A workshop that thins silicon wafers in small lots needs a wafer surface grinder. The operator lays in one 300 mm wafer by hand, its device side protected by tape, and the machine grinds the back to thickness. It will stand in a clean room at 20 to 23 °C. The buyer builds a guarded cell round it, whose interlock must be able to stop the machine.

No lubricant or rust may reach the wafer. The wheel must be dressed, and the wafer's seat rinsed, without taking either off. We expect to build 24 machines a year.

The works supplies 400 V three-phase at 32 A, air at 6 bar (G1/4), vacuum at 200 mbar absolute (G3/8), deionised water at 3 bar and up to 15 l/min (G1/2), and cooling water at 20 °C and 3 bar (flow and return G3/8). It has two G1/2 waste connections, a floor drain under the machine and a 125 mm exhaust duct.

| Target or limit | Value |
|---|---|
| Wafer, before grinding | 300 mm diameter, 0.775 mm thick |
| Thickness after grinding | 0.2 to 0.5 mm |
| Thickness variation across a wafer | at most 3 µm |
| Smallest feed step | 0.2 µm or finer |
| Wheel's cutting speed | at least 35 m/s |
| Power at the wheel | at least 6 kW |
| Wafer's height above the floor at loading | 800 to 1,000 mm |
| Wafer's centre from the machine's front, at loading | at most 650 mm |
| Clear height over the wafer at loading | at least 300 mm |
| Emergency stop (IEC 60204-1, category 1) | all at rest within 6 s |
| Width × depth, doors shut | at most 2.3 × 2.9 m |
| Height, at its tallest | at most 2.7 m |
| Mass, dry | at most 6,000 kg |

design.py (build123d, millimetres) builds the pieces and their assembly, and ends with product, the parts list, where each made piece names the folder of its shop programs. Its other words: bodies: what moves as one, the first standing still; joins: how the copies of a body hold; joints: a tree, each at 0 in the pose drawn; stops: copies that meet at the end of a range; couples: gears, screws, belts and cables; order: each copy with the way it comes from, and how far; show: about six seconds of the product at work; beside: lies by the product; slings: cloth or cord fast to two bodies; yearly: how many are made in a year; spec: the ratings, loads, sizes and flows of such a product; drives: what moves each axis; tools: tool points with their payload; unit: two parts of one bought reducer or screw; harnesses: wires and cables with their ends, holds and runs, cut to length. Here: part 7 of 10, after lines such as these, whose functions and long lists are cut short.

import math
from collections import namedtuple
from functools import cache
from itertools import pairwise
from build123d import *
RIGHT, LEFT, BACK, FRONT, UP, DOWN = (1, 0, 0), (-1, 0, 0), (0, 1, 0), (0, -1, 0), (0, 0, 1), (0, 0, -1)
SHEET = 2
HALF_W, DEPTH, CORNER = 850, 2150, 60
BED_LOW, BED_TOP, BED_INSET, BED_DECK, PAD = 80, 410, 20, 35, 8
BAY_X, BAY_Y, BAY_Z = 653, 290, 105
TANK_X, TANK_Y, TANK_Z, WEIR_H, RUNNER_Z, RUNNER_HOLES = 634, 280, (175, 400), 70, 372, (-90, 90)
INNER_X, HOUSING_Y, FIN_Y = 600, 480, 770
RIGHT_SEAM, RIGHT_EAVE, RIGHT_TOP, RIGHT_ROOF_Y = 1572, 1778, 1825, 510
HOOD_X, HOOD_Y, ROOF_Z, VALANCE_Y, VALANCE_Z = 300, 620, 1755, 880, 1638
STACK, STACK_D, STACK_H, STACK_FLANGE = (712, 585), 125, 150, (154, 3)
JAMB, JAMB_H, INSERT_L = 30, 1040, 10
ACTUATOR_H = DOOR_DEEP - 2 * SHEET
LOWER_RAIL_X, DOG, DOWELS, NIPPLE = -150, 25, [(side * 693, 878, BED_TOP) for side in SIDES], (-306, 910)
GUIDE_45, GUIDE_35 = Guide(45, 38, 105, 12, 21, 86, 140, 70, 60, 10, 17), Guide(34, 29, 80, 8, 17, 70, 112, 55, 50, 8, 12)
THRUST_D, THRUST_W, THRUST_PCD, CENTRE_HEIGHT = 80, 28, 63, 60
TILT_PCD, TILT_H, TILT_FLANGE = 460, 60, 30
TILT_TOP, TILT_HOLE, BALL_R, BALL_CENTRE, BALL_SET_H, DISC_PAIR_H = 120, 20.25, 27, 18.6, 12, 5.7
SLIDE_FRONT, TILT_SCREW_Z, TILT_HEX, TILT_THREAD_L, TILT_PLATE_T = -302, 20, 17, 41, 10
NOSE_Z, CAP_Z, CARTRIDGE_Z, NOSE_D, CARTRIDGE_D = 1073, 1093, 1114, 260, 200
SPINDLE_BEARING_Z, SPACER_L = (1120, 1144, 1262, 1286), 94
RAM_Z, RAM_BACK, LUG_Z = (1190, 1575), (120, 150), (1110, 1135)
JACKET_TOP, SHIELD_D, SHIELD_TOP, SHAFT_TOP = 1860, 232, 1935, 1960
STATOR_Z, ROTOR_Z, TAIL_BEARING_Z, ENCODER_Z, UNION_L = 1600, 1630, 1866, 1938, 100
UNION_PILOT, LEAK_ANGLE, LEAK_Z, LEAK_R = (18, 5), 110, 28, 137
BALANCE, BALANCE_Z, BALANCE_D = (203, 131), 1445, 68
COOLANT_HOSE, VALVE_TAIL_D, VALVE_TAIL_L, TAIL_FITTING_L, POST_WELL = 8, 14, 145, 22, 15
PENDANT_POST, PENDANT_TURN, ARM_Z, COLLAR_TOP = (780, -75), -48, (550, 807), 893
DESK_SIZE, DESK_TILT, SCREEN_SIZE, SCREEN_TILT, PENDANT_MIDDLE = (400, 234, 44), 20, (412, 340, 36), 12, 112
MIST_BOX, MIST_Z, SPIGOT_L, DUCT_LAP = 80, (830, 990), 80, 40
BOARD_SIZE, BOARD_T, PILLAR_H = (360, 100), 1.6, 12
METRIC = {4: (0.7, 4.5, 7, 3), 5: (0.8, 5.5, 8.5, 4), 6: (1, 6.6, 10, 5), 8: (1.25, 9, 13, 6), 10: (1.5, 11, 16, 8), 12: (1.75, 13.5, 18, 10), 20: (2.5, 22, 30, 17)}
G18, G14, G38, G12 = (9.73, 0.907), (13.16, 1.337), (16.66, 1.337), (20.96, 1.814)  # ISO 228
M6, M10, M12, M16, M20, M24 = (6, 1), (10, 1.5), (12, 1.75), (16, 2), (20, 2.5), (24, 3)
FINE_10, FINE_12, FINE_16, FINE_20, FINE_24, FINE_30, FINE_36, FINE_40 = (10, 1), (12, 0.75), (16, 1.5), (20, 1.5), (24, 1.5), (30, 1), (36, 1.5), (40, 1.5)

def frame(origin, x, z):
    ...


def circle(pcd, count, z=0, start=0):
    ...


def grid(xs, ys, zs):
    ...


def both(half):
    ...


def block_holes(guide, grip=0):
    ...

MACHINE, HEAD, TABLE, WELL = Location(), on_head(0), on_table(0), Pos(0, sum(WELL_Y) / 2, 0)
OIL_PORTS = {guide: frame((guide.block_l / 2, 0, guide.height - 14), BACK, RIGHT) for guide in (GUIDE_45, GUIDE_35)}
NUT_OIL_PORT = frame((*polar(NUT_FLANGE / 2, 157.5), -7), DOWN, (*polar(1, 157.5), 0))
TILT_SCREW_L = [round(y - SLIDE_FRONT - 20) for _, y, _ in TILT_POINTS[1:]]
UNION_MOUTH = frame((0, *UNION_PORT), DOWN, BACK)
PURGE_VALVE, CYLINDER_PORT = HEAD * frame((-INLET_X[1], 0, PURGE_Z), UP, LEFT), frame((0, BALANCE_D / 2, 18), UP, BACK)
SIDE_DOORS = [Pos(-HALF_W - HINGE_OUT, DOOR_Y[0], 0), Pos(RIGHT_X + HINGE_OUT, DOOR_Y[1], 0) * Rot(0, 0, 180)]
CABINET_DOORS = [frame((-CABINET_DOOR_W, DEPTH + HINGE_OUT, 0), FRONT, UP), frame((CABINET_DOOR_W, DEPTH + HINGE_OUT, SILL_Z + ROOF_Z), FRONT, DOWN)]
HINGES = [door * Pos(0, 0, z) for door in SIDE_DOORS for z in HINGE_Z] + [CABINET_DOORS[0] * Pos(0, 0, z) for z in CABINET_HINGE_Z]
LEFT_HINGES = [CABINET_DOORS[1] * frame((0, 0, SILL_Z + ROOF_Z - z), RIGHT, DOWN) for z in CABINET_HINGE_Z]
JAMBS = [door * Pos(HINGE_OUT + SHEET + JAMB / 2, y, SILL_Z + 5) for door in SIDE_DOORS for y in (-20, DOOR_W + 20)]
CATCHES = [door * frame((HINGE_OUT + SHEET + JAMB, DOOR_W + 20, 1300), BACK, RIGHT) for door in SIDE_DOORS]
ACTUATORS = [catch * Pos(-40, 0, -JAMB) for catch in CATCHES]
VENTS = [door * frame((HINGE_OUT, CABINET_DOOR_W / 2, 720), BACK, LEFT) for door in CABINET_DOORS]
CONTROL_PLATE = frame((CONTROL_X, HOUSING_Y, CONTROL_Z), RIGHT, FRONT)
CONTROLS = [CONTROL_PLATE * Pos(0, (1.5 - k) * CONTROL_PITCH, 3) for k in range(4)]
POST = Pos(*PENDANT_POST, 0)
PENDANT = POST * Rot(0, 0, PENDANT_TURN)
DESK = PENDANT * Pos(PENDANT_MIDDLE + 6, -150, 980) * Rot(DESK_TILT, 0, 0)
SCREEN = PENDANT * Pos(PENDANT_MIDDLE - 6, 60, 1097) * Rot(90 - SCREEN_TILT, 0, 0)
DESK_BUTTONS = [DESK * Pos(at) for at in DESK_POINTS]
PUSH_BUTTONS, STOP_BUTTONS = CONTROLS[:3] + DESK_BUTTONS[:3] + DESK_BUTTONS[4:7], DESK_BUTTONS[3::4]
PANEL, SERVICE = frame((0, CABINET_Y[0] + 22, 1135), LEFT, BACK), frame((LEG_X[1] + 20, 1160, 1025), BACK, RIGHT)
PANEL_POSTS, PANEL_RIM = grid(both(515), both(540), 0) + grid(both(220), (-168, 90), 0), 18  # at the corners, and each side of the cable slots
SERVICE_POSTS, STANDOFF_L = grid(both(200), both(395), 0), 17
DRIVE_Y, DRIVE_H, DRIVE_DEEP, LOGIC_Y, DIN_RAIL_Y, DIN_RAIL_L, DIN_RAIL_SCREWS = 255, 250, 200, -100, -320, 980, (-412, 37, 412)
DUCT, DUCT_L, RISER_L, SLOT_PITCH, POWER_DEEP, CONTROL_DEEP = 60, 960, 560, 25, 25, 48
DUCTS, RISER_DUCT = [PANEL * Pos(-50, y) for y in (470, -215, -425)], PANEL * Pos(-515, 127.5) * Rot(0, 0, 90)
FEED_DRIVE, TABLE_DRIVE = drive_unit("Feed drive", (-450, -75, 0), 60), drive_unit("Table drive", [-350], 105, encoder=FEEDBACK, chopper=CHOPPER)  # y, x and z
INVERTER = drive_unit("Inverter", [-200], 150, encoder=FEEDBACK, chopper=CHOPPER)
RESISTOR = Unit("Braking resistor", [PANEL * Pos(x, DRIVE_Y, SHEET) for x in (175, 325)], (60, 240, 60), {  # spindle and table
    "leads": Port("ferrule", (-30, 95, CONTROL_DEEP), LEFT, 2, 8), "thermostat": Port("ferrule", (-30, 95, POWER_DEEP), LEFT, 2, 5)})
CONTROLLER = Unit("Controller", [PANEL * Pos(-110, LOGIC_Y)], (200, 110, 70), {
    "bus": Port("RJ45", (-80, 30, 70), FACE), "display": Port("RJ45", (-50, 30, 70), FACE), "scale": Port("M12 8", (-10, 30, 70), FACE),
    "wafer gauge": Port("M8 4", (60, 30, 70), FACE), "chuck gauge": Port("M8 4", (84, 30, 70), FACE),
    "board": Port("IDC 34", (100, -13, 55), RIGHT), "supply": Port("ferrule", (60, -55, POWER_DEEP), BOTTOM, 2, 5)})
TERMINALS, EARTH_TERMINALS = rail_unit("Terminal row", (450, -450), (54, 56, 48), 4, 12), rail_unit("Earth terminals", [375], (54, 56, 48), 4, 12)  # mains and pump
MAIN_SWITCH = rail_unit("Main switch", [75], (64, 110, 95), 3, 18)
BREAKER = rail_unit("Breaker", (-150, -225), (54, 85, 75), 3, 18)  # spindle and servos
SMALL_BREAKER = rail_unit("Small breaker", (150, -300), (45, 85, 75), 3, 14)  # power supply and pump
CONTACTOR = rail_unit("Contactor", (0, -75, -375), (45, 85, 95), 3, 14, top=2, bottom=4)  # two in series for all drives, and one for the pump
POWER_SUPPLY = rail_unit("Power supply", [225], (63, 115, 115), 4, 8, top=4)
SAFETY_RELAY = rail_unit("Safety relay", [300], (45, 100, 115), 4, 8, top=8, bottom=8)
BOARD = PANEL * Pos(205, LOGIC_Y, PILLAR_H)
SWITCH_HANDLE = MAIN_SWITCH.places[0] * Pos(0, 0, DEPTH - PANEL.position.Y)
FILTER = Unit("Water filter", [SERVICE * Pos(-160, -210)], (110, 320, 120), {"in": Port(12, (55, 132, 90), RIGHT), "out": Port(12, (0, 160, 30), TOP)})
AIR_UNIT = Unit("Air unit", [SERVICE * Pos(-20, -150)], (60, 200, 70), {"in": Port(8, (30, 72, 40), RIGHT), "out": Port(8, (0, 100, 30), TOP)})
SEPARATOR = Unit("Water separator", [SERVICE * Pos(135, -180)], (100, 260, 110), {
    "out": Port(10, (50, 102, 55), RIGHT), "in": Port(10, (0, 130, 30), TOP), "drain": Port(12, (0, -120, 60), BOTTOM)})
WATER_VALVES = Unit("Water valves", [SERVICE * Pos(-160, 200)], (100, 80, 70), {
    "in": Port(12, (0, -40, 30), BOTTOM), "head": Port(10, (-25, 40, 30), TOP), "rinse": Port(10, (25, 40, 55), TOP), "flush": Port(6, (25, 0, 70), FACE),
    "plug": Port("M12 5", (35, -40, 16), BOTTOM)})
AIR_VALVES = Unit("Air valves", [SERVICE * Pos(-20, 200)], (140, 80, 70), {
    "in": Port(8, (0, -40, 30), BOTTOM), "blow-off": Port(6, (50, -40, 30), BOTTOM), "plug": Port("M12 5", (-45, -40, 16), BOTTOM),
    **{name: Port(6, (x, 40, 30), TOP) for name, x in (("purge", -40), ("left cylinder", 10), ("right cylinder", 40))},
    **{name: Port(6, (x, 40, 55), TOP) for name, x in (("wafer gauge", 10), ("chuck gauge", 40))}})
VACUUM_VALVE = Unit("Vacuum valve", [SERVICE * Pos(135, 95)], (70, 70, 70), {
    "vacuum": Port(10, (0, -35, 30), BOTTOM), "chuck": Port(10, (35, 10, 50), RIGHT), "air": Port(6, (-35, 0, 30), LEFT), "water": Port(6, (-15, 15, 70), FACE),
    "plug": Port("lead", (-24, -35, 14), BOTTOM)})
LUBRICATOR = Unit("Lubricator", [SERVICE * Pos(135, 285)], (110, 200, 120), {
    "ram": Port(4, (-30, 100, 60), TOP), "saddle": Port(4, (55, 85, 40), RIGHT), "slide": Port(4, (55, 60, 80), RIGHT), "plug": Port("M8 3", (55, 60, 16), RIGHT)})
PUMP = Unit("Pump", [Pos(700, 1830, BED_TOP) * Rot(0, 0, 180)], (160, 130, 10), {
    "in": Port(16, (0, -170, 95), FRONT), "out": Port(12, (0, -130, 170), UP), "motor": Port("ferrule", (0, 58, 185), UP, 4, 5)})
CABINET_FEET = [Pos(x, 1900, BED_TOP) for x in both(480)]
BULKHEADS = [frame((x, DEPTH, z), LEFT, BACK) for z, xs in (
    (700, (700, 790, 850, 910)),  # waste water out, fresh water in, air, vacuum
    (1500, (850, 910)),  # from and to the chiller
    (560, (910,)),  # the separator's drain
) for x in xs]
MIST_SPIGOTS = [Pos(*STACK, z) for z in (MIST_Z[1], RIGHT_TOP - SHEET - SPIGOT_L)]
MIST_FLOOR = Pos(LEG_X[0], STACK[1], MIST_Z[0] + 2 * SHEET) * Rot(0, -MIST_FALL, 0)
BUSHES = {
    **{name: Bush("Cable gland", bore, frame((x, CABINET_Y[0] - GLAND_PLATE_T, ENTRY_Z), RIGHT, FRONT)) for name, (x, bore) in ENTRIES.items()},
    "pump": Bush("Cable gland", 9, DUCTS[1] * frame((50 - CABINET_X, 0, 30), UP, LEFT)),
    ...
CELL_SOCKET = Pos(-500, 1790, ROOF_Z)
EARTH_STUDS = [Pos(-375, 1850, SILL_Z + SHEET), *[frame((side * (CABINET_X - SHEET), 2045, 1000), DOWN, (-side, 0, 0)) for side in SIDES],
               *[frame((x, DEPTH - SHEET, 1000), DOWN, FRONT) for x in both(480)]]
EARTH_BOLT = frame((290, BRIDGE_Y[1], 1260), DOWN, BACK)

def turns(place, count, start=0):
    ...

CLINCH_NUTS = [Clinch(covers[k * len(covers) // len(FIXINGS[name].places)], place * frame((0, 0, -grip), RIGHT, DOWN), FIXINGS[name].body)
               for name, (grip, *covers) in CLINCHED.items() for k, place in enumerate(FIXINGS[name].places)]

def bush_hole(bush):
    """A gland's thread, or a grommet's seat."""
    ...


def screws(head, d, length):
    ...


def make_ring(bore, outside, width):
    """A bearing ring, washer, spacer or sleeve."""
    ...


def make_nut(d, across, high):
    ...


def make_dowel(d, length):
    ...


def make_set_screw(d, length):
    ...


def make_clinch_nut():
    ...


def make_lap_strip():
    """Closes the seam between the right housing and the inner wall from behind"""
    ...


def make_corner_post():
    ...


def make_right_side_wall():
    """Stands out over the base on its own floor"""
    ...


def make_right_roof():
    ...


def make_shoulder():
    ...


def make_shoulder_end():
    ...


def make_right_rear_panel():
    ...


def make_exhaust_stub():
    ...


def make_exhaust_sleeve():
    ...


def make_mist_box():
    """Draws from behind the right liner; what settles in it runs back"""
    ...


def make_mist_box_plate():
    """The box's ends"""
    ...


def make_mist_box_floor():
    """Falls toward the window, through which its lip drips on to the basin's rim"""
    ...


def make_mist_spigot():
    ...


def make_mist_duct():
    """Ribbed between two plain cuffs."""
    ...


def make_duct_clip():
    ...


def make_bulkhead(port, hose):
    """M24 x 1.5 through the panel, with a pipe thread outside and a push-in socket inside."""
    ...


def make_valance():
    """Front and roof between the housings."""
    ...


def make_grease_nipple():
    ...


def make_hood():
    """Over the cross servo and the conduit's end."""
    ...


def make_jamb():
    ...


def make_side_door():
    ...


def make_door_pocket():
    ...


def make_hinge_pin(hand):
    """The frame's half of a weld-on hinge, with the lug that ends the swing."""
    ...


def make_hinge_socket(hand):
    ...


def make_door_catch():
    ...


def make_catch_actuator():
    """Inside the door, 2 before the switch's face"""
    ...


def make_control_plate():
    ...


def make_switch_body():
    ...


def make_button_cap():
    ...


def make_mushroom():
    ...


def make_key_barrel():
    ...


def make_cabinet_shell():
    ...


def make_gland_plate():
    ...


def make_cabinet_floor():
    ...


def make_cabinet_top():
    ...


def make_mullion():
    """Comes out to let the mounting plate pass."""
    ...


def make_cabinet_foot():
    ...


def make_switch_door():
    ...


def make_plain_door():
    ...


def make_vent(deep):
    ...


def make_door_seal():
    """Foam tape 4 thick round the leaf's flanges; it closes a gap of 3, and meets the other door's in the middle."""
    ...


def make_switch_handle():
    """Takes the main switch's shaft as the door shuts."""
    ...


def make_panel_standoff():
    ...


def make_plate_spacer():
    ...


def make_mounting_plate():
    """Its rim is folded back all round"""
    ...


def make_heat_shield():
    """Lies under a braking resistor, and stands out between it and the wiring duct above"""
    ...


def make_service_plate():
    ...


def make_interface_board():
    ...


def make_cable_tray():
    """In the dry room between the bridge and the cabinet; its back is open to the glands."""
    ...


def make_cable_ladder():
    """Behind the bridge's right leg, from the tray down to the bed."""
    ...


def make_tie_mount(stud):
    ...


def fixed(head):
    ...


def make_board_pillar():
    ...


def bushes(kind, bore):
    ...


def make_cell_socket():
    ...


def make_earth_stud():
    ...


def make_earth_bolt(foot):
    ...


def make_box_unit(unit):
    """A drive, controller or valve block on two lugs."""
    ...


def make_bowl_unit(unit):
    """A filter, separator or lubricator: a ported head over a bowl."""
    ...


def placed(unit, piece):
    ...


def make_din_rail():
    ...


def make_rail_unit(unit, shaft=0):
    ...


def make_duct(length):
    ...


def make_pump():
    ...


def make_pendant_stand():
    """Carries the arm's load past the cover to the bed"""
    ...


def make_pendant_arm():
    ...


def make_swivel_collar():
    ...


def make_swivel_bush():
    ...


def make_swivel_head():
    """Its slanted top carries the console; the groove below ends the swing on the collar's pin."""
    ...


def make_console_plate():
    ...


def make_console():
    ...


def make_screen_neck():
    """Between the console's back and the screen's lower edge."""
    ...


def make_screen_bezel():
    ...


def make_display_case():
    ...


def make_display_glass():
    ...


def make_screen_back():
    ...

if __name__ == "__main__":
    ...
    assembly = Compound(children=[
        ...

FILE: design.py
        MACHINE * make_lap_strip(),  # Lap strip-1
        MACHINE * make_corner_post(),  # Corner post-1
        MACHINE * make_right_side_wall(),  # Right side wall-1
        MACHINE * make_right_roof(),  # Right roof-1
        MACHINE * make_shoulder(),  # Shoulder-1
        *[Pos(0, y, 0) * make_shoulder_end() for y in (HOUSING_Y, DEPTH - SHEET)],  # Shoulder end
        MACHINE * make_right_rear_panel(),  # Right rear panel-1
        Pos(*STACK, RIGHT_TOP) * make_exhaust_stub(),  # Exhaust stub-1
        Pos(*STACK, RIGHT_TOP + STACK_H - 70) * make_exhaust_sleeve(),  # Exhaust sleeve-1
        MACHINE * make_mist_box(),  # Mist box-1
        *[frame((0, STACK[1], sum(MIST_Z) / 2), RIGHT, way) * make_mist_box_plate() for way in (FRONT, BACK)],  # Mist box plate
        MIST_FLOOR * make_mist_box_floor(),  # Mist box floor-1
        *[place * make_mist_spigot() for place in MIST_SPIGOTS],  # Mist spigot
        MIST_SPIGOTS[0] * Pos(0, 0, SPIGOT_L - DUCT_LAP) * make_mist_duct(),  # Mist duct-1
        *[place * Pos(0, 0, z) * make_duct_clip() for place, z in zip(MIST_SPIGOTS, (SPIGOT_L - DUCT_LAP / 2, DUCT_LAP / 2))],  # Duct clip
        BULKHEADS[0] * make_bulkhead(G12, 12),  # Water bulkhead-1
        BULKHEADS[1] * make_bulkhead(G12, 12),  # Water bulkhead-2
                BULKHEADS[6] * make_bulkhead(G12, 12),  # Water bulkhead-3
        BULKHEADS[2] * make_bulkhead(G14, 8),  # Air bulkhead-1
        BULKHEADS[3] * make_bulkhead(G38, 10),  # Vacuum bulkhead-1
        *[place * make_bulkhead(G38, COOLANT_HOSE) for place in BULKHEADS[4:6]],  # Coolant bulkhead
        *[place * Pos(0, 0, -SHEET - 6) * make_nut(24, 30, 6) for place in BULKHEADS],  # Bulkhead nut
        MACHINE * make_valance(),  # Valance-1
        Pos(*NIPPLE, ROOF_Z) * make_grease_nipple(),  # Grease nipple-1
        MACHINE * make_hood(),  # Hood-1
        *[place * make_jamb() for place in JAMBS],  # Jamb
        *[place * make_side_door() for place in SIDE_DOORS],  # Side door
        *[place * make_door_pocket() for place in SIDE_DOORS],  # Door pocket
        *[place * make_hinge_pin(1) for place in HINGES],  # Hinge pin
        *[place * make_hinge_socket(1) for place in HINGES],  # Hinge socket
        *[place * make_hinge_pin(-1) for place in LEFT_HINGES],  # Left hinge pin
        *[place * make_hinge_socket(-1) for place in LEFT_HINGES],  # Left hinge socket
        *[place * make_door_catch() for place in CATCHES],  # Door catch
        *[place * make_catch_actuator() for place in ACTUATORS],  # Catch actuator
        CONTROL_PLATE * make_control_plate(),  # Control plate-1
        # controls on the housing and the pendant
        *[place * make_switch_body() for place in PUSH_BUTTONS],  # Switch body
        *[place * make_button_cap() for place in (PUSH_BUTTONS[0], PUSH_BUTTONS[4])],  # Black cap
        PUSH_BUTTONS[1] * make_button_cap(),  # Green cap-1
        *[place * make_button_cap() for place in PUSH_BUTTONS[2::4]],  # White cap
        *[PUSH_BUTTONS[k] * make_button_cap() for k in (3, 5, 7, 8)],  # Grey cap
        *[place * make_switch_body() for place in STOP_BUTTONS],  # Stop switch body
        *[place * make_mushroom() for place in STOP_BUTTONS],  # Mushroom
        CONTROLS[3] * make_switch_body(),  # Key switch body-1
        CONTROLS[3] * make_key_barrel(),  # Key barrel-1
        *[place * Pos(0, 0, -11) * make_nut(30, 36, 6) for place in CONTROLS + DESK_BUTTONS],  # Switch nut
        # pendant
        MACHINE * make_pendant_stand(),  # Pendant stand-1
        POST * make_pendant_arm(),  # Pendant arm-1
        POST * Pos(0, 0, ARM_Z[1]) * make_swivel_collar(),  # Swivel collar-1
        POST * Pos(0, 0, COLLAR_TOP) * make_swivel_bush(),  # Swivel bush-1
        POST * Pos(0, 43, COLLAR_TOP - 12) * make_dowel(6, 20),  # Swivel pin-1
        *[place * frame((53, 0, COLLAR_TOP - 7), UP, RIGHT) * make_set_screw(8, 20) for place in turns(POST, 3)],  # Friction screw
        PENDANT * Pos(0, 0, COLLAR_TOP + 2) * make_swivel_head(),  # Swivel head-1
        DESK * make_console_plate(),  # Console plate-1
        DESK * make_console(),  # Console-1
        PENDANT * make_screen_neck(),  # Screen neck-1
        SCREEN * make_screen_bezel(),  # Screen bezel-1
        SCREEN * make_display_case(),  # Display case-1
        SCREEN * Pos(0, SCREEN_SIZE[1] / 2, -6) * make_display_glass(),  # Display glass-1
        SCREEN * make_screen_back(),  # Screen back-1
        # cabinet and services
        *[place * make_cabinet_foot() for place in CABINET_FEET],  # Cabinet foot
        MACHINE * make_cabinet_floor(),  # Cabinet floor-1
        MACHINE * make_cabinet_shell(),  # Cabinet shell-1
        MACHINE * make_cabinet_top(),  # Cabinet top-1
        MACHINE * make_mullion(),  # Mullion-1
        CABINET_DOORS[0] * make_switch_door(),  # Switch door-1
        CABINET_DOORS[1] * make_plain_door(),  # Plain door-1
        VENTS[0] * make_vent(85),  # Filter fan-1
        VENTS[1] * make_vent(18),  # Outlet filter-1
        *[place * make_door_seal() for place in CABINET_DOORS],  # Door seal
        SWITCH_HANDLE * make_switch_handle(),  # Switch handle-1
        *[PANEL * Pos(x, y, -3 - STANDOFF_L) * make_panel_standoff() for x, y, _ in PANEL_POSTS],  # Panel standoff
        PANEL * make_mounting_plate(),  # Mounting plate-1
        *placed(INVERTER, make_box_unit(INVERTER)),  # Inverter
        *placed(RESISTOR, make_box_unit(RESISTOR)),  # Braking resistor
        *placed(RESISTOR, make_heat_shield()),  # Heat shield
        *placed(TABLE_DRIVE, make_box_unit(TABLE_DRIVE)),  # Table drive
        *placed(FEED_DRIVE, make_box_unit(FEED_DRIVE)),  # Feed drive
        *placed(CONTROLLER, make_box_unit(CONTROLLER)),  # Controller
        *[place * make_board_pillar() for place in fixed("Board pillar")],  # Board pillar
        BOARD * make_interface_board(),  # Interface board-1

        PANEL * Pos(0, DIN_RAIL_Y) * make_din_rail(),  # Mounting rail-1
        *[place * make_duct(DUCT_L) for place in DUCTS],  # Wiring duct
        RISER_DUCT * make_duct(RISER_L),  # Riser duct-1
        *placed(MAIN_SWITCH, make_rail_unit(MAIN_SWITCH, DEPTH - PANEL.position.Y - 8)),  # Main switch
        *placed(BREAKER, make_rail_unit(BREAKER)),  # Breaker
        *placed(SMALL_BREAKER, make_rail_unit(SMALL_BREAKER)),  # Small breaker
        *placed(CONTACTOR, make_rail_unit(CONTACTOR)),  # Contactor
        *placed(POWER_SUPPLY, make_rail_unit(POWER_SUPPLY)),  # Power supply
        *placed(SAFETY_RELAY, make_rail_unit(SAFETY_RELAY)),  # Safety relay
        *placed(TERMINALS, make_rail_unit(TERMINALS)),  # Terminal row
        *placed(EARTH_TERMINALS, make_rail_unit(EARTH_TERMINALS)),  # Earth terminals
        *[SERVICE * Pos(x, y, -3 - STANDOFF_L) * make_plate_spacer() for x, y, _ in SERVICE_POSTS],  # Plate spacer
        SERVICE * make_service_plate(),  # Service plate-1
        *placed(FILTER, make_bowl_unit(FILTER)),  # Water filter
        *placed(SEPARATOR, make_bowl_unit(SEPARATOR)),  # Water separator
        *placed(AIR_UNIT, make_bowl_unit(AIR_UNIT)),  # Air unit
        *placed(LUBRICATOR, make_bowl_unit(LUBRICATOR)),  # Lubricator
        *placed(WATER_VALVES, make_box_unit(WATER_VALVES)),  # Water valves
        *placed(AIR_VALVES, make_box_unit(AIR_VALVES)),  # Air valves
        *placed(VACUUM_VALVE, make_box_unit(VACUUM_VALVE)),  # Vacuum valve
        *placed(PUMP, make_pump()),  # Pump
        # cable ways and earthing
        MACHINE * make_gland_plate(),  # Gland plate-1
        MACHINE * make_cable_tray(),  # Cable tray-1
        MACHINE * make_cable_ladder(),  # Cable ladder-1
        *bushes("Cable gland", 5),  # Cable gland 5
        *bushes("Cable gland", 9),  # Cable gland 9
        *bushes("Cable gland", 12),  # Cable gland 12
        *bushes("Cable gland", 17),  # Cable gland 17
        *bushes("Cable gland", 20),  # Cable gland 20
        *bushes("Grommet", 4),  # Grommet 4
        *bushes("Grommet", 10),  # Grommet 10
        *bushes("Grommet", 19),  # Grommet 19
        CELL_SOCKET * make_cell_socket(),  # Cell socket-1
        *[place * Pos(0, 0, -SHEET - 5) * make_nut(16, 20, 5) for place in (BUSHES["pump"].place, CELL_SOCKET)],  # Gland nut
        *[BUSHES[name].place * Pos(0, 0, -SHEET - 5) * make_nut(32, 36, 5) for name in ("rear band", "cabinet floor")],  # Mains gland nut
        *[place * make_tie_mount(8) for place in fixed("Tie mount")],  # Tie mount
        *[place * make_tie_mount(0) for place in fixed("Tie base")],  # Tie base
        *[place * make_earth_stud() for place in EARTH_STUDS],  # Earth stud
        EARTH_BOLT * make_earth_bolt(10),  # Earth bolt-1
        *[place * Pos(0, 0, 6) * make_ring(6.4, 11, 0.7) for place in [*EARTH_STUDS, EARTH_BOLT]],  # Earth washer
        *[place * Pos(0, 0, 6.7) * make_nut(6, 10, 5.2) for place in [*EARTH_STUDS, EARTH_BOLT]],  # Earth nut
        # screws
        *[nut.place * make_clinch_nut() for nut in CLINCH_NUTS],  # Clinch nut
        *screws("Button", 4, 8),  # Button screw M4x8
        *screws("Button", 4, 12),  # Button screw M4x12
        *screws("Button", 5, 10),  # Button screw M5x10
        *screws("Button", 6, 12),  # Button screw M6x12
        *screws("Button", 6, 20),  # Button screw M6x20
        *screws("Cap", 4, 25),  # Cap screw M4x25
        *screws("Cap", 5, 12),  # Cap screw M5x12
        *screws("Cap", 5, 20),  # Cap screw M5x20
        *screws("Cap", 5, 25),  # Cap screw M5x25
        *screws("Cap", 5, 40),  # Cap screw M5x40
        *screws("Cap", 6, 16),  # Cap screw M6x16
        *screws("Cap", 6, 40),  # Cap screw M6x40
        *screws("Cap", 6, 80),  # Cap screw M6x80
        *screws("Cap", 8, 16),  # Cap screw M8x16
        *screws("Cap", 8, 25),  # Cap screw M8x25
        *screws("Cap", 8, 30),  # Cap screw M8x30
        *screws("Cap", 10, 40),  # Cap screw M10x40
        *screws("Cap", 12, 40),  # Cap screw M12x40
        *screws("Cap", 12, 45),  # Cap screw M12x45
        *screws("Cap", 12, 60),  # Cap screw M12x60
        *screws("Cap", 12, 65),  # Cap screw M12x65
        *screws("Cap", 20, 70),  # Cap screw M20x70
        *screws("Stainless button", 4, 8),  # Stainless button screw M4x8
        *screws("Stainless button", 5, 10),  # Stainless button screw M5x10
        *screws("Stainless button", 6, 12),  # Stainless button screw M6x12
        *screws("Stainless cap", 6, 20),  # Stainless cap screw M6x20
        *screws("Stainless cap", 6, 30),  # Stainless cap screw M6x30
        *screws("Stainless cap", 8, 25),  # Stainless cap screw M8x25
        *screws("Stainless cap", 8, 40),  # Stainless cap screw M8x40
        *screws("Stainless cap", 10, 30),  # Stainless cap screw M10x30
        *screws("Stainless cap", 10, 60),  # Stainless cap screw M10x60
        *screws("Stainless cap", 10, 80),  # Stainless cap screw M10x80
    ])


# ---------------------------------------------------------------- product

IRON, C45, MILD_STEEL, PANELS, GALVANISED = "cast iron GJL-300", "steel C45", "mild steel S235", "steel DC01", "galvanised steel DX51D"
STAINLESS, ALUMINIUM, ALUMINA = "stainless steel 304", "aluminium 6061-T6", "ceramic Al2O3"
BLUE, WHITE, DARK, BLACK, BRIGHT = "#1b2a4b paint", "#ececec paint", "#14161b paint", "#101011 paint", "stainless steel"

A4 = {"material": "stainless steel 316", "finish": BRIGHT}
FOOT, JACK = "levelling foot M24, pad 112", "levelling foot M16, pad 48"
RAIL_45, RAIL_35 = "profile rail guide size 45", "profile rail guide size 35"
SLIDE_SCREW, FEED_SCREW = "ground ball screw 40 x 10 with flanged nut", "ground ball screw 40 x 5 with flanged nut"
THRUST_BEARING, TABLE_BEARING = "axial angular contact bearing 30 x 80 x 28, for bolting", "double-row angular contact ball bearing 210 x 380 x 40, preloaded and sealed, for bolting"
SPINDLE_BEARING, TAIL_BEARING = "angular contact spindle bearing 7020, 100 x 150 x 24", "ball bearing 6206-2RS, 30 x 62 x 16"
SLIDE_MOTOR, FEED_SERVO = "servo motor 400 V 1 kW 3.2 N m 3000 rpm", "servo motor 400 V 1 kW 3.2 N m 3000 rpm with 24 V brake"
SPINDLE_MOTOR = "built-in spindle motor 400 V 7.5 kW 36 N m 4000 rpm with cooling sleeve, oil-release rotor sleeve and thermistor"
TORQUE_MOTOR, TABLE_ENCODER = "frameless torque motor 400 V 3.4 kW 80 N m 400 rpm with thermistor", "bearingless absolute ring encoder 130, 5 V"
UNION, ENCODER, BALANCER = "rotary union M16 x 1.5 for water and vacuum, with pilot 18 and push-in leak port 6", "bearingless ring encoder 5 V", "round air cylinder 63 x 375"
HAND_VALVE = "brass quarter-turn cock DN10 with handwheel, solder socket 14 and compression fitting 16"
RUNNER, LATCH, HINGE = "heavy-duty stainless telescopic ball slide 53 x 19 x 250, 140 kg a pair", "quarter-turn latch, with a knob or a double-bit key insert", "weld-on lift-off hinge 70 with stop"
PUSH_BUTTON, STOP_BUTTON, KEY_SWITCH = "push button 30.5, 24 V", "mushroom stop button 30.5, two contacts, 24 V", "key switch 30.5, 24 V"
DISPLAY = "open-frame touch display 17 inch with one-cable link, 24 V 25 W"
GLASS_SCALE = "sealed absolute linear encoder 370, 0.05 um, 5 V"


def thread(male, d, pitch, start, end):
    return [{"male": male, "d": d, "pitch": pitch, "from": [0, 0, start], "to": [0, 0, end]}]


def sockets(d, points, way, depth, pitch=None):
    return [{"male": False, "d": d, "pitch": pitch or METRIC[d][0], "from": list(at), "to": list(Vector(at) + Vector(way) * depth)} for at in points]


def port_thread(size, mouth, depth):
    return sockets(size[0], [mouth.position], -Plane(mouth).z_dir, depth, size[1])


def made(material, finish, threads=None):
    return {"material": material, "finish": finish, **({"threads": threads} if threads else {})}


def bought(name, finish, grams, threads=None, **more):
    return {"bought": name, "finish": finish, "grams": grams, **({"threads": threads} if threads else {}), **more}


TILT_STUD = thread(True, *M20, TILT_H + 28, TILT_TOP)
SWITCH_THREAD = thread(True, 30, 1.5, 0, -14)
PANEL_NUT = bought("panel nut M30 x 1.5", "zinc steel", 18, thread(False, 30, 1.5, 0, 6))

PIECES = {
    # bed
    "Bed": made(IRON, DARK),
    "Foot pad": bought(FOOT, "black paint", 1500),
    "Foot stud": bought(FOOT, "zinc steel", 400, thread(True, 24, 3, 46, BED_LOW + 45)),
    "Foot nut": {"bought": "ISO4032 M24"},
    "Jack pad": bought(JACK, "black paint", 250),
    "Jack stud": bought(JACK, "blackened steel", 180, thread(True, 16, 2, 46, BED_LOW + 45)),
    "Nut M16": {"bought": "ISO4032 M16"},
    "Drip pan": made(STAINLESS, BRIGHT),
    # guides and screws of the three slides
    "Long rail": bought(RAIL_45, "steel", 12500),
    "Short rail": bought(RAIL_45, "blackened steel", 9200),
    "Guide block": bought(RAIL_45, "steel", 2730, sockets(GUIDE_45.tap, block_holes(GUIDE_45), DOWN, GUIDE_45.tap_l) + port_thread(M6, OIL_PORTS[GUIDE_45], 8)),
    "Feed rail": bought(RAIL_35, "steel", 4300),
    "Feed block": bought(RAIL_35, "steel", 1450, sockets(GUIDE_35.tap, block_holes(GUIDE_35), DOWN, GUIDE_35.tap_l) + port_thread(M6, OIL_PORTS[GUIDE_35], 8)),
    "Slide screw": bought(SLIDE_SCREW, "steel", 9400, thread(True, 30, 1.5, THRUST_W, 50)),
    "Slide nut": bought(SLIDE_SCREW, "steel", 1600, port_thread(M6, NUT_OIL_PORT, 8)),
    "Feed screw": bought(FEED_SCREW, "steel", 5200, thread(True, 30, 1.5, THRUST_W, 50)),
    "Feed nut": bought(FEED_SCREW, "steel", 1600, port_thread(M6, NUT_OIL_PORT, 8)),
    "Nut housing": made(C45, "blackened steel"),
    "Cross nut housing": made(C45, WHITE),
    "Screw bracket": made(C45, "blackened steel"),
    "Thrust bearing outer": bought(THRUST_BEARING, "steel", 560),
    "Thrust bearing inner": bought(THRUST_BEARING, "steel", 220),
    "Screw locknut": bought("precision locknut M30 x 1.5", "blackened steel", 140, thread(False, 30, 1.5, 0, 20)),
    "Tail block": made(C45, "blackened steel"),
    "Tail bearing outer": bought(TAIL_BEARING, "steel", 130),
    "Tail bearing inner": bought(TAIL_BEARING, "steel", 70),
    "Tail circlip": bought("circlip DIN 472 62 x 2", "blackened steel", 14, material="spring steel", flexible=True),
    "Coupling": bought("disc coupling with clamp hubs 22/19, 25 N m", "aluminium", 300),
    "Slide motor case": bought(SLIDE_MOTOR, "black paint", 4390),
    "Slide motor shaft": bought(SLIDE_MOTOR, "steel", 210),
    "End stop": made(C45, "blackened steel"),
    "Stop block": made(C45, "blackened steel"),
    "Stop buffer": bought("polyurethane buffer 20 x 10, 90 Shore A, with stud M6", "black rubber", 9, thread(True, *M6, 0, -12), material="rubber PU"),
    "Travel sensor": bought("flat inductive proximity sensor IP67, range 4, 24 V 0.3 W", "black plastic", 25),
    "Oil elbow": bought("swivel elbow fitting 4, M6", "brass", 8, thread(True, *M6, 0, -6)),
    "Oil distributor": bought("piston grease distributor, 5 outlets of 0.03 cm3", "aluminium", 130),
    "Table energy chain": bought("energy chain 24 x 46, R 90, 16 links", "black plastic", 420, material="PA6-GF30"),
    "Cross energy chain": bought("energy chain 24 x 46, R 90, 14 links", "black plastic", 370, material="PA6-GF30"),
    "Chain clamp": bought("end bracket with cable clamp 20", "black plastic", 50, material="PA6-GF30"),
    "Tension screw": {"bought": "ISO4017 M6x30"},
    "Tension nut": {"bought": "ISO4035 M6"},
    # table slide and table
    "Table slide": made(IRON, DARK),
    "Tilt post": made(C45, "blackened steel", thread(True, *FINE_30, -3, -40) + TILT_STUD),
    "Tilt stud": bought("stud DIN 939 M20 x 120", "blackened steel", 340, thread(True, *M20, 0, -25) + TILT_STUD),
    "Tilt wedge": made("alloy steel 42CrMo4", "steel"),
    **{f"{size} tilt screw": made(C45, "blackened steel", thread(True, *FINE_10, length - TILT_THREAD_L, length)) for size, length in zip(("Long", "Short"), TILT_SCREW_L)},
    "Tilt plate": made(MILD_STEEL, "blackened steel"),
    "Conical seat": bought("hardened conical seat DIN 6319 G 23.2", "blackened steel", 90),
    "Spherical washer": bought("hardened spherical washer DIN 6319 C 21", "blackened steel", 23),
    "Disc spring pair": bought("two disc springs DIN 2093 40 x 20.4 x 2.5", "blackened steel", 36, material="spring steel"),
    "Tilt nut": {"bought": "ISO4032 M20"},
    "Table housing": made(IRON, DARK),
    "Table bearing outer": bought(TABLE_BEARING, "steel", 12000),
    "Table bearing inner": bought(TABLE_BEARING, "steel", 9300, sockets(12, circle(250, 16), UP, 40)),
    "Table spindle": made(STAINLESS, BRIGHT),
    "Table stator": bought(TORQUE_MOTOR, "black plastic", 12500),
    "Table rotor": bought(TORQUE_MOTOR, "steel", 8000),
    "Table motor cover": made(STAINLESS, BRIGHT),
    "Table encoder ring": bought(TABLE_ENCODER, "steel", 950),
    "Table encoder head": bought(TABLE_ENCODER, "black plastic", 45),
    "Table seal": bought("V-ring seal VL-300", "black rubber", 60, material="rubber NBR"),
    "Vacuum elbow": bought("stainless push-in swivel elbow fitting 10, G1/4", BRIGHT, 45, thread(True, *G14, 0, -9)),
    "Union rotor": bought(UNION, BRIGHT, 150, thread(True, *FINE_16, -UNION_PILOT[1], -UNION_PILOT[1] - 14)),
    "Union body": bought(UNION, "aluminium", 400, sockets(5, grid(0, both(14), UNION_L), DOWN, 12) + port_thread(G14, UNION_MOUTH, 11)),
    "Table stay": made(STAINLESS, BRIGHT),
    "Hose hanger": made(STAINLESS, BRIGHT),
    "Table base": made(STAINLESS, BRIGHT),
    "Table skirt": made(ALUMINIUM, BLACK),
    "Chuck support": made(STAINLESS, BRIGHT),
    "Vacuum seal": {"bought": "ORING 20x3", "material": "rubber FKM"},
    "Chuck seal": {"bought": "ORING 140x3", "material": "rubber FKM"},
    "Chuck frame": made(ALUMINA, "#d9d7d4 ceramic"),
    "Porous plate": made(ALUMINA, "#ece8e2 ceramic"),
    "Clamp ring": made(STAINLESS, BRIGHT),
    "Wafer": bought("silicon wafer 300 x 0.775", "#eeebe8 ceramic", 128, material="crystal silicon", prop=True),
    "Deck": made(STAINLESS, BLACK),
    "Deck collar": made(STAINLESS, BLACK),
    "Bellows": bought("folded way bellows 680 x 95, 70 to 660 long", "black rubber", 2400, material="fabric"),
    # basin
    "Basin": made(STAINLESS, BRIGHT),
    "Left basin side": made(STAINLESS, BRIGHT),
    "Right basin side": made(STAINLESS, BRIGHT),
    "Coaming side": made(STAINLESS, BRIGHT),
    "Coaming front": made(STAINLESS, BRIGHT),
    "Coaming back": made(STAINLESS, BRIGHT),
    "Drain spout": made(STAINLESS, BRIGHT),
    "Rim seal": bought("self-adhesive EPDM sealing strip 10 x 6", "black rubber", 110, material="rubber EPDM"),
    "Hatch frame": made(STAINLESS, BRIGHT),
    "Hatch gasket": made("foam", "black rubber"),
    "Hatch lid": made(STAINLESS, BLACK),
        "Basin bearer": made(STAINLESS, BRIGHT),
    "Left liner": made(STAINLESS, BRIGHT),
    "Right liner": made(STAINLESS, BRIGHT),
    "Left liner plate": made(STAINLESS, BRIGHT),
    "Right liner plate": made(STAINLESS, BRIGHT),
    "Stone tray": made(STAINLESS, BRIGHT),
    # bridge
    "Bridge": made(IRON, DARK),
    "Bridge dowel": {"bought": "ISO2338 16x60"},
    "Left inner wall": made(PANELS, BLUE),
    "Right inner wall": made(PANELS, BLUE),
    "Tunnel wall": made(STAINLESS, BLACK),
    "Splash hanger": made(ALUMINIUM, BLACK),
    "Splash plate": made(STAINLESS, BRIGHT),
    "Gauge bracket": made(ALUMINIUM, BLACK),
    "Oil gutter": made(STAINLESS, BLACK),
    "Oil tray": made(STAINLESS, BLACK),
    "Ram tray": made(STAINLESS, BLACK),
    "Gauge head": bought("interferometric height gauge head M24, beam 1.5, 120 stand-off, 24 V 2 W", BRIGHT, 180, thread(True, 24, 1.5, 0, -30)),
    "Gauge shroud": made(STAINLESS, BRIGHT),
    "Rinse pipe": made(STAINLESS, BRIGHT),
    "Set screw M6x6": {"bought": "ISO4026 M6x6", **A4},
    "Rinse fitting": bought("stainless bulkhead compression fitting 12, M16 x 1.5, with hose socket", BRIGHT, 110, thread(True, *FINE_16, 0, -40)),
    "Dresser base": made(STAINLESS, BRIGHT),
    "Dresser arm": made(STAINLESS, BRIGHT),
    "Dressing stone": bought("mounted alumina dressing stone 16 x 15 on a stainless shank 10", "#8d8f91 ceramic", 25),
    "Supply block": made(ALUMINIUM, BLACK),
    "Lamp housing": made(PANELS, BLUE),
    "Work lamp": bought("LED work lamp IP67 24 V 6 W", "white plastic", 150, sockets(4, grid(0, 0, both(44)), LEFT, 12)),
    # saddle
    "Saddle": made(IRON, BLUE),
    "Left wing": made(PANELS, BLUE),
    "Right wing": made(PANELS, BLUE),
    "Wing plate": made(PANELS, BLUE),
    "Chain arm": made(PANELS, BLUE),
    "Chain tray": made(STAINLESS, BRIGHT),
    "Glass scale": bought(GLASS_SCALE, "aluminium", 450),
    "Scale reader": bought(GLASS_SCALE, "dark grey paint", 70),
    "Washer M8": {"bought": "ISO7089 M8"},
    "Feed motor plate": made(MILD_STEEL, BLUE),
    "Feed motor shroud": made(PANELS, BLUE),
    "Feed motor case": bought(FEED_SERVO, "black paint", 5790),
    "Feed motor shaft": bought(FEED_SERVO, "steel", 210),
    "Feed screw pulley": bought("timing pulley 36-5M-25 with clamp bush", "steel", 450),
    "Feed motor pulley": bought("timing pulley 24-5M-25 with clamp bush", "steel", 170),
    "Feed belt": bought("timing belt HTD 605-5M-25", "black rubber", 55, material="rubber"),
    "Belt guard": made(PANELS, "#2e2f31 paint"),
    "Cylinder bracket": made(MILD_STEEL, BLUE),
    "Balance cylinder": bought(BALANCER, "#3a3b3e paint", 1500, thread(True, *FINE_36, 0, -20) + port_thread(G18, CYLINDER_PORT, 9)),
    "Balance rod": bought(BALANCER, "chrome", 1200, thread(True, 16, 2, LUG_Z[1] - BALANCE_Z, LUG_Z[1] - BALANCE_Z - 44)),
    # ram and spindle
    "Ram": made(IRON, WHITE),
    "Cartridge": made(STAINLESS, BRIGHT),
    "Spindle shaft": made("stainless steel 17-4PH", BRIGHT, thread(True, 100, 2, SPINDLE_BEARING_Z[3] + 24 - NOSE_Z, SPINDLE_BEARING_Z[3] + 47 - NOSE_Z)
                          + thread(True, *FINE_40, ENCODER_Z + 12 - NOSE_Z, SHAFT_TOP - NOSE_Z)),
    "Spindle bearing outer": bought(SPINDLE_BEARING, "steel", 750),
    "Spindle bearing inner": bought(SPINDLE_BEARING, "steel", 500),
    "Inner spacer": made(C45, "steel"),
    "Outer spacer": made(C45, "steel"),
    "Spindle locknut": bought("precision locknut M100 x 2", "blackened steel", 480, thread(False, 100, 2, 0, 20)),
    "Nose cap": made(STAINLESS, BRIGHT),
    "Bearing shim": made(STAINLESS, BRIGHT),
    "Motor jacket": made(STAINLESS, BRIGHT),
    "Spindle stator": bought(SPINDLE_MOTOR, "copper", 21000),
    "Spindle rotor": bought(SPINDLE_MOTOR, "steel", 7500),
    "End shield": made(STAINLESS, BRIGHT),
    "Top bearing outer": {"bought": "BEARING 6012"},
    "Top bearing inner": {"bought": "BEARING 6012"},
    "Bearing retainer": made(C45, "blackened steel"),
    "Encoder ring": bought(ENCODER, "steel", 340),
    "Encoder head": bought(ENCODER, "black plastic", 40),
    "Spindle stay": made(STAINLESS, BRIGHT),
    "Wheel mount": made(STAINLESS, BRIGHT),
    "Wheel body": made(ALUMINIUM, "aluminium"),
    "Diamond rim": bought("vitrified diamond rim 200 x 4 x 8 with 24 segments", "#b9b6ae ceramic", 52, material="ceramic"),
    "Nozzle": made(STAINLESS, BRIGHT, thread(True, *FINE_16, 3, 14)),
    "Encoder locknut": bought("precision locknut M40 x 1.5", "blackened steel", 85, thread(False, *FINE_40, 0, 9)),
    # water and air in the head
    "Inlet block": made(STAINLESS, BRIGHT),
    "Inlet fitting": bought("stainless compression fitting 16, G3/8 with FKM seal", BRIGHT, 120, thread(True, *G38, 0, -9)),
    "Pipe fitting": bought("stainless compression fitting 10, G1/4 with FKM seal", BRIGHT, 55, thread(True, *G14, 0, -9)),
    "Pipe elbow": bought("stainless compression elbow fitting 10, R1/4 with thread seal", BRIGHT, 85, thread(True, *G14, 0, -9)),
    "Riser pipe": made(STAINLESS, BRIGHT),
    "Flinger": made(STAINLESS, BRIGHT),
    "Return elbow": bought("stainless push-in swivel elbow fitting 8, R1/4 with thread seal", BRIGHT, 35, thread(True, *G14, 0, -9)),
    "Stator seal": {"bought": "ORING 175x3", "material": "rubber FKM"},
    "Lower stator seal": {"bought": "ORING 170x3", "material": "rubber FKM"},
    "Nose seal": {"bought": "ORING 20x3", "material": "rubber FKM"},
    "Purge valve": bought("solenoid valve 2/2 with throttle, G1/8, 24 V 2 W", "aluminium", 120, thread(True, *G18, 0, -8) + thread(False, *G18, 42, 33)),
    "Air elbow": bought("push-in swivel elbow fitting 6, R1/8", "black plastic", 14, thread(True, *G18, 0, -7)),
    "Port seal": {"bought": "ORING 9x2", "material": "rubber FKM"},
    # head covers and fittings
    "Lower head cover": made(PANELS, WHITE),
    "Inspection plate": made(PANELS, BLACK),
    "Upper head cover": made(PANELS, WHITE),
    "Head cover back": made(PANELS, WHITE),
    "Head cover top": made(PANELS, WHITE),
    "Motor cover": made("PA12", BLUE),
    "Valve box": made(PANELS, BLUE),
    "Air fitting": bought("push-in fitting 6, M12 x 0.75", "black plastic", 12, thread(True, *FINE_12, 0, -6)),
    "Junction box": made(ALUMINIUM, BLUE),
    "Head terminals": bought("terminal block, 4 ways 400 V 24 A and 8 signal ways", "grey plastic", 70, sockets(4, grid(0, 0, both(12)), FRONT, 9)),
    "Junction lid": made(PANELS, BLUE),
    "Conduit gland": bought("conduit gland M40 x 1.5", "black plastic", 70, thread(True, 40, 1.5, 0, -8)),
    "Motor conduit": bought("corrugated conduit 44 x 34", "black plastic", 110, material="TPE"),
    "Water bracket": made(MILD_STEEL, BLUE),
    "Flow switch": bought("calorimetric flow switch with wetted probe and compression gland 8, 24 V 1 W", BLUE, 250, sockets(5, grid(0, 0, both(42.5)), FRONT, 10)),
    "Water post": made(ALUMINIUM, "#2e2f31 paint"),
    "Valve body": bought(HAND_VALVE, "brass", 450, thread(True, 20, 1.5, 35, 47)),
    "Valve tail": made("brass C260", "brass"),
    "Tail fitting": bought("round brass push-in fitting 8, M10 x 1 with seal and hexagon socket", "nickel", 14, thread(True, *FINE_10, 0, -7)),
    "Valve wheel": bought(HAND_VALVE, "chrome", 80),
    "Water elbow": made(STAINLESS, BRIGHT),
    "Probe socket": made(STAINLESS, BRIGHT),
    # base covers
    "Left plinth": made(PANELS, BLUE),
    "Right plinth": made(PANELS, BLUE),
    "Front plinth": made(PANELS, BLUE),
    "Rear plinth": made(PANELS, BLUE),
    "Left skirt": made(PANELS, WHITE),
    "Right skirt": made(PANELS, WHITE),
    "Rear skirt": made(PANELS, WHITE),
    "Corner panel": made(PANELS, WHITE),
    "Left band": made(PANELS, BLUE),
    "Right band": made(PANELS, BLUE),
    "Rear band": made(PANELS, BLUE),
    "Left front band": made(PANELS, BLUE),
    "Right front band": made(PANELS, BLUE),
    "Left step": made(PANELS, BLUE),
    "Right step": made(PANELS, BLUE),
    "Apron": made(PANELS, BLUE),
    "Left cheek top": made(PANELS, BLUE),
    "Right cheek top": made(PANELS, BLUE),
    "Left cheek side": made(PANELS, BLUE),
    "Right cheek side": made(PANELS, BLUE),
    "Cheek lug": made(MILD_STEEL, BLUE),
    "Left cheek lining": made(PANELS, BLUE),
    "Right cheek lining": made(PANELS, BLUE),
    "Basin trim": made(STAINLESS, BRIGHT),
    "Rest pad": made("rubber EPDM", "black rubber"),
    # tank drawer and latches
    "Drawer front": made(STAINLESS, WHITE),
    "Drawer grip": made(STAINLESS, BRIGHT),
    "Tank": made(STAINLESS, BRIGHT),
    "Tank baffle": made(STAINLESS, BRIGHT),
    "Overflow pipe": made(STAINLESS, BRIGHT),
    "Tank tray": made(STAINLESS, BRIGHT),
    "Dip pipe": made(STAINLESS, BRIGHT),
    "Hose union": bought("stainless compression union 16 with push-in hose socket", BRIGHT, 90),
    "Level sensor": bought("ultrasonic level sensor IP67, range 30 to 350, 24 V 0.8 W", "black plastic", 60),
    "Runner track": bought(RUNNER, BRIGHT, 420, material=STAINLESS),
    "Runner slide": bought(RUNNER, BRIGHT, 480, sockets(6, grid(RUNNER_HOLES, 0, BAY_X - TANK_X), DOWN, 12.5), material=STAINLESS),
    "Latch body": bought(LATCH, "black plastic", 40, thread(True, 30, 1.5, 0, -11)),
    "Latch knob": bought(LATCH, "black plastic", 50, thread(False, 5, 0.8, -13.8, 0)),
    "Lock insert": bought(LATCH, "chrome", 25, thread(False, 5, 0.8, -13.8, 0)),
    "Drawer cam": made(STAINLESS, BRIGHT),
    "Cabinet cam": made(STAINLESS, BRIGHT),
    "Latch nut": PANEL_NUT,
    # housings and doors
    "Left front panel": made(PANELS, WHITE),
    "Left side wall": made(PANELS, WHITE),
    "Left rear panel": made(PANELS, BLUE),
    "Front cap": made("PA12", BLUE),
    "Rear cap": made("PA12", BLUE),
    "Cap insert": {"bought": f"INSERT M5x{INSERT_L}"},
    "Right front panel": made(PANELS, WHITE),
    "Switch panel": made(PANELS, WHITE),
    "Lap strip": made(STAINLESS, BRIGHT),
    "Corner post": made(PANELS, BLUE),
    "Right side wall": made(PANELS, WHITE),
    "Right roof": made(PANELS, WHITE),
    "Shoulder": made(PANELS, BLUE),
    "Shoulder end": made(PANELS, BLUE),
    "Right rear panel": made(PANELS, WHITE),
    "Exhaust stub": made(STAINLESS, WHITE),
    "Exhaust sleeve": made("PVC", "white plastic"),
    "Mist box": made(STAINLESS, BRIGHT),
    "Mist box plate": made(STAINLESS, BRIGHT),
    "Mist box floor": made(STAINLESS, BRIGHT),
    "Mist spigot": made(STAINLESS, BRIGHT),
    "Mist duct": bought("flexible ribbed duct 125 with cuffs", "grey plastic", 650, material="TPE"),
    "Duct clip": bought("worm-drive hose clip 120 to 140", BRIGHT, 35, flexible=True),
    **{f"{medium} bulkhead": bought(f"stainless bulkhead fitting {name}, push-in {hose}", BRIGHT, 130, thread(True, *FINE_24, 0, -24) + thread(False, *port, 20, 6))
       for medium, name, port, hose in (("Water", "G1/2", G12, 12), ("Air", "G1/4", G14, 8), ("Vacuum", "G3/8", G38, 10),
                                        ("Coolant", "G3/8", G38, COOLANT_HOSE))},
    "Bulkhead nut": bought("lock nut M24 x 1.5", BRIGHT, 15, thread(False, *FINE_24, 0, 6)),
    "Valance": made(PANELS, WHITE),
    "Grease nipple": bought("grease nipple M10 with extension", "zinc steel", 40, thread(True, 10, 1.5, 0, -12)),
    "Hood": made(PANELS, WHITE),
    "Jamb": made(MILD_STEEL, WHITE),
    "Side door": made(PANELS, WHITE),
    "Door pocket": made(PANELS, WHITE),
    "Hinge pin": bought(HINGE, "#c9cacc paint", 65, material=MILD_STEEL),
    "Hinge socket": bought(HINGE, "#c9cacc paint", 40, material=MILD_STEEL),
    "Left hinge pin": bought(f"left-hand {HINGE}", "#c9cacc paint", 65, material=MILD_STEEL),
    "Left hinge socket": bought(f"left-hand {HINGE}", "#c9cacc paint", 40, material=MILD_STEEL),
    "Door catch": bought("coded interlock switch with magnetic catch, 24 V", "black plastic", 90),
    "Catch actuator": bought("coded actuator with keeper plate for the door interlock", "black plastic", 45, sockets(4, grid(0, both(20), 0), UP, ACTUATOR_H)),
    "Control plate": made(ALUMINIUM, "#58595b paint"),
    # controls on the housing and the pendant
    "Switch body": bought(PUSH_BUTTON, "black plastic", 45, SWITCH_THREAD),
    "Black cap": bought(PUSH_BUTTON, "black plastic", 5),
    "Green cap": bought(PUSH_BUTTON, "#0d7a58 plastic", 5),
    "White cap": bought(PUSH_BUTTON, "white plastic", 5),
    "Grey cap": bought(PUSH_BUTTON, "#a9aaac plastic", 5),
    "Stop switch body": bought(STOP_BUTTON, "#d9c21a plastic", 55, SWITCH_THREAD),
    "Mushroom": bought(STOP_BUTTON, "#e0393e plastic", 15),
    "Key switch body": bought(KEY_SWITCH, "chrome", 70, SWITCH_THREAD),
    "Key barrel": bought(KEY_SWITCH, "chrome", 40),
    "Switch nut": PANEL_NUT,
    # pendant
    "Pendant stand": made(MILD_STEEL, DARK),
    "Pendant arm": made(ALUMINIUM, WHITE),
    "Swivel collar": made(ALUMINIUM, "aluminium"),
    "Swivel bush": made("acetal (POM)", "black plastic"),
    "Swivel pin": {"bought": "ISO2338 6x20"},
    "Friction screw": {"bought": "ISO4026 M8x20", "finish": "blackened steel"},
    "Swivel head": made(ALUMINIUM, WHITE),
    "Console plate": made(ALUMINIUM, WHITE),
    "Console": made(ALUMINIUM, WHITE),
    "Screen neck": made(ALUMINIUM, WHITE),
    "Screen bezel": made(ALUMINIUM, BLUE),
    "Display case": bought(DISPLAY, "#2b2d2f plastic", 2600),
    "Display glass": bought(DISPLAY, "#585b5d plastic", 350),
    "Screen back": made(PANELS, BLUE),
    # cabinet and services
    "Cabinet foot": made(PANELS, DARK),
    "Cabinet floor": made(PANELS, WHITE),
    "Cabinet shell": made(PANELS, WHITE),
    "Cabinet top": made(PANELS, WHITE),
    "Mullion": made(PANELS, WHITE),
    "Switch door": made(PANELS, WHITE),
    "Plain door": made(PANELS, WHITE),
    "Filter fan": bought("filter fan 204 x 204, 24 V 12 W, 180 m3/h", "light grey plastic", 800),
    "Outlet filter": bought("outlet filter 204 x 204", "light grey plastic", 300),
    "Door seal": bought("self-adhesive EPDM foam tape 15 x 4", "black rubber", 30, material="foam"),
    "Switch handle": bought("lockable door-coupling rotary handle", "#c0281e plastic", 90),
    "Panel standoff": made(MILD_STEEL, WHITE),
    "Mounting plate": made(GALVANISED, "zinc steel"),
    "Heat shield": made(GALVANISED, "zinc steel"),
    "Inverter": bought("spindle inverter 400 V 7.5 kW with heat sink, fan, brake chopper and safe torque off", "dark grey plastic", 5500),
    "Table drive": bought("servo amplifier 400 V 3.5 kW with brake chopper and safe torque off", "dark grey plastic", 3600),
    "Feed drive": bought("servo amplifier 400 V 1 kW with safe torque off", "dark grey plastic", 1700),
    "Braking resistor": bought("aluminium-clad braking resistor 40 ohm, 40 kJ a stop, with a thermostat that opens at 160 C", "aluminium", 1600),
    "Controller": bought("motion controller 24 V 40 W", "light grey plastic", 2200),
    "Board pillar": bought("hexagon spacer M4 x 12, male and female", "brass", 4, thread(True, 4, 0.7, 0, -6) + thread(False, 4, 0.7, PILLAR_H, PILLAR_H - 8)),
    "Interface board": made("FR4", "green plastic"),
    "Mounting rail": bought(f"DIN rail 35 x 7.5 x {DIN_RAIL_L}", "zinc steel", 320),
    "Wiring duct": bought(f"slotted wiring duct 60 x 60 x {DUCT_L}", "grey plastic", 450),
    "Riser duct": bought(f"slotted wiring duct 60 x 60 x {RISER_L}", "grey plastic", 260),
    "Main switch": bought("main switch and circuit breaker 3-pole 400 V 32 A, with shaft and rail clip", "black plastic", 900),
    "Breaker": bought("circuit breaker 3-pole 400 V 16 A with rail clip", "light grey plastic", 360),
    "Small breaker": bought("motor circuit breaker 400 V 1 to 1.6 A with rail clip", "light grey plastic", 280),
    "Contactor": bought("contactor 400 V 32 A with mirror contact, coil 24 V, with rail clip", "grey plastic", 540),
    "Power supply": bought("power supply 400 V to 24 V 10 A with rail clip", "aluminium", 1000),
    "Safety relay": bought("safety relay 24 V with instant and 6 s off-delayed contacts, with rail clip", "yellow plastic", 350),
    "Terminal row": bought("terminal blocks 10 mm2, three phases and earth, with rail clip", "grey plastic", 110),
    "Earth terminals": bought("four earth terminal blocks 10 mm2 with rail clip", "#7fae2e plastic", 130),
    "Plate spacer": made(MILD_STEEL, "zinc steel"),
    "Service plate": made(GALVANISED, "zinc steel"),
    "Water filter": bought("water filter 10 inch 5 um, G1/2", "blue plastic", 1300),
    "Water separator": bought("vacuum water separator G3/8 with self-draining float lock", "light grey plastic", 1100),
    "Air unit": bought("air filter regulator G1/4, 10 bar", "light grey plastic", 450),
    "Water valves": bought("two solenoid water valves and a flow switch on a manifold, 24 V 5 W each", BRIGHT, 900),
    "Air valves": bought("valve block 24 V 4 W: shut-off and blow-off valves, pressure switch, balance regulator with check valve, purge regulator", "aluminium", 1200),
    "Vacuum valve": bought("solenoid vacuum valve 3/2 with vacuum switch, air and water regulators 0.2 bar with relief, air-piloted water valve and check valves, 24 V 4 W", BRIGHT, 950),
    "Lubricator": bought("solenoid piston lubricator with a 400 cm3 cartridge of clean-room grease NLGI 0 and three outlets, 24 V 8 W", "light grey plastic", 1500),
    "Pump": bought("self-priming stainless dirty-water pump 400 V 370 W, 20 l/min at 1.5 bar", "black paint", 9500),
    # cable ways and earthing
    "Gland plate": made(MILD_STEEL, WHITE),
    "Cable tray": made(GALVANISED, "zinc steel"),
    "Cable ladder": made(GALVANISED, "zinc steel"),
    **{f"Cable gland {bush.bore}": bought(f"brass cable gland M{bush_hole(bush)} x 1.5 with insert for {bush.bore}", "nickel", 2 * bush_hole(bush),
                                          thread(True, bush_hole(bush), 1.5, 0, -9))
       for bush in BUSHES.values() if bush.kind == "Cable gland"},
    **{f"Grommet {bush.bore}": bought(f"grommet {bush.bore} x {bush_hole(bush)}", "black rubber", 3, material="rubber EPDM") for bush in BUSHES.values() if bush.kind == "Grommet"},
    "Cell socket": bought("panel socket M12, 4 poles, M16 x 1.5", "nickel", 20, thread(True, *FINE_16, 0, -14)),
    "Gland nut": bought("lock nut M16 x 1.5", "nickel", 5, thread(False, *FINE_16, 0, 5)),
    "Mains gland nut": bought("lock nut M32 x 1.5", "nickel", 12, thread(False, 32, 1.5, 0, 5)),
    "Tie mount": bought("cable tie mount with stud M5", "black plastic", 3, thread(True, 5, 0.8, 0, -8)),
    "Tie base": bought("self-adhesive cable tie mount 24 x 24", "black plastic", 2),
    "Earth stud": bought("flanged weld-on earth stud M6", "copper", 15, thread(True, *M6, 5, 19), material=MILD_STEEL),
    "Earth bolt": bought("screw-in earth stud M6", "brass", 10, thread(True, *M6, 5, 19) + thread(True, *M6, 0, -10)),
    "Earth washer": bought("toothed lock washer DIN 6798 A 6.4", "zinc steel", 0.4),
    "Earth nut": {"bought": "ISO4032 M6"},
    "Clinch nut": bought("self-clinching nut M5, knurled, hardened stainless", BRIGHT, 1.2, thread(False, 5, 0.8, -1.4, 3)),
}
for name, piece in PIECES.items():
    if "bought" not in piece:
        piece["folder"] = name.lower().replace(" ", "_")
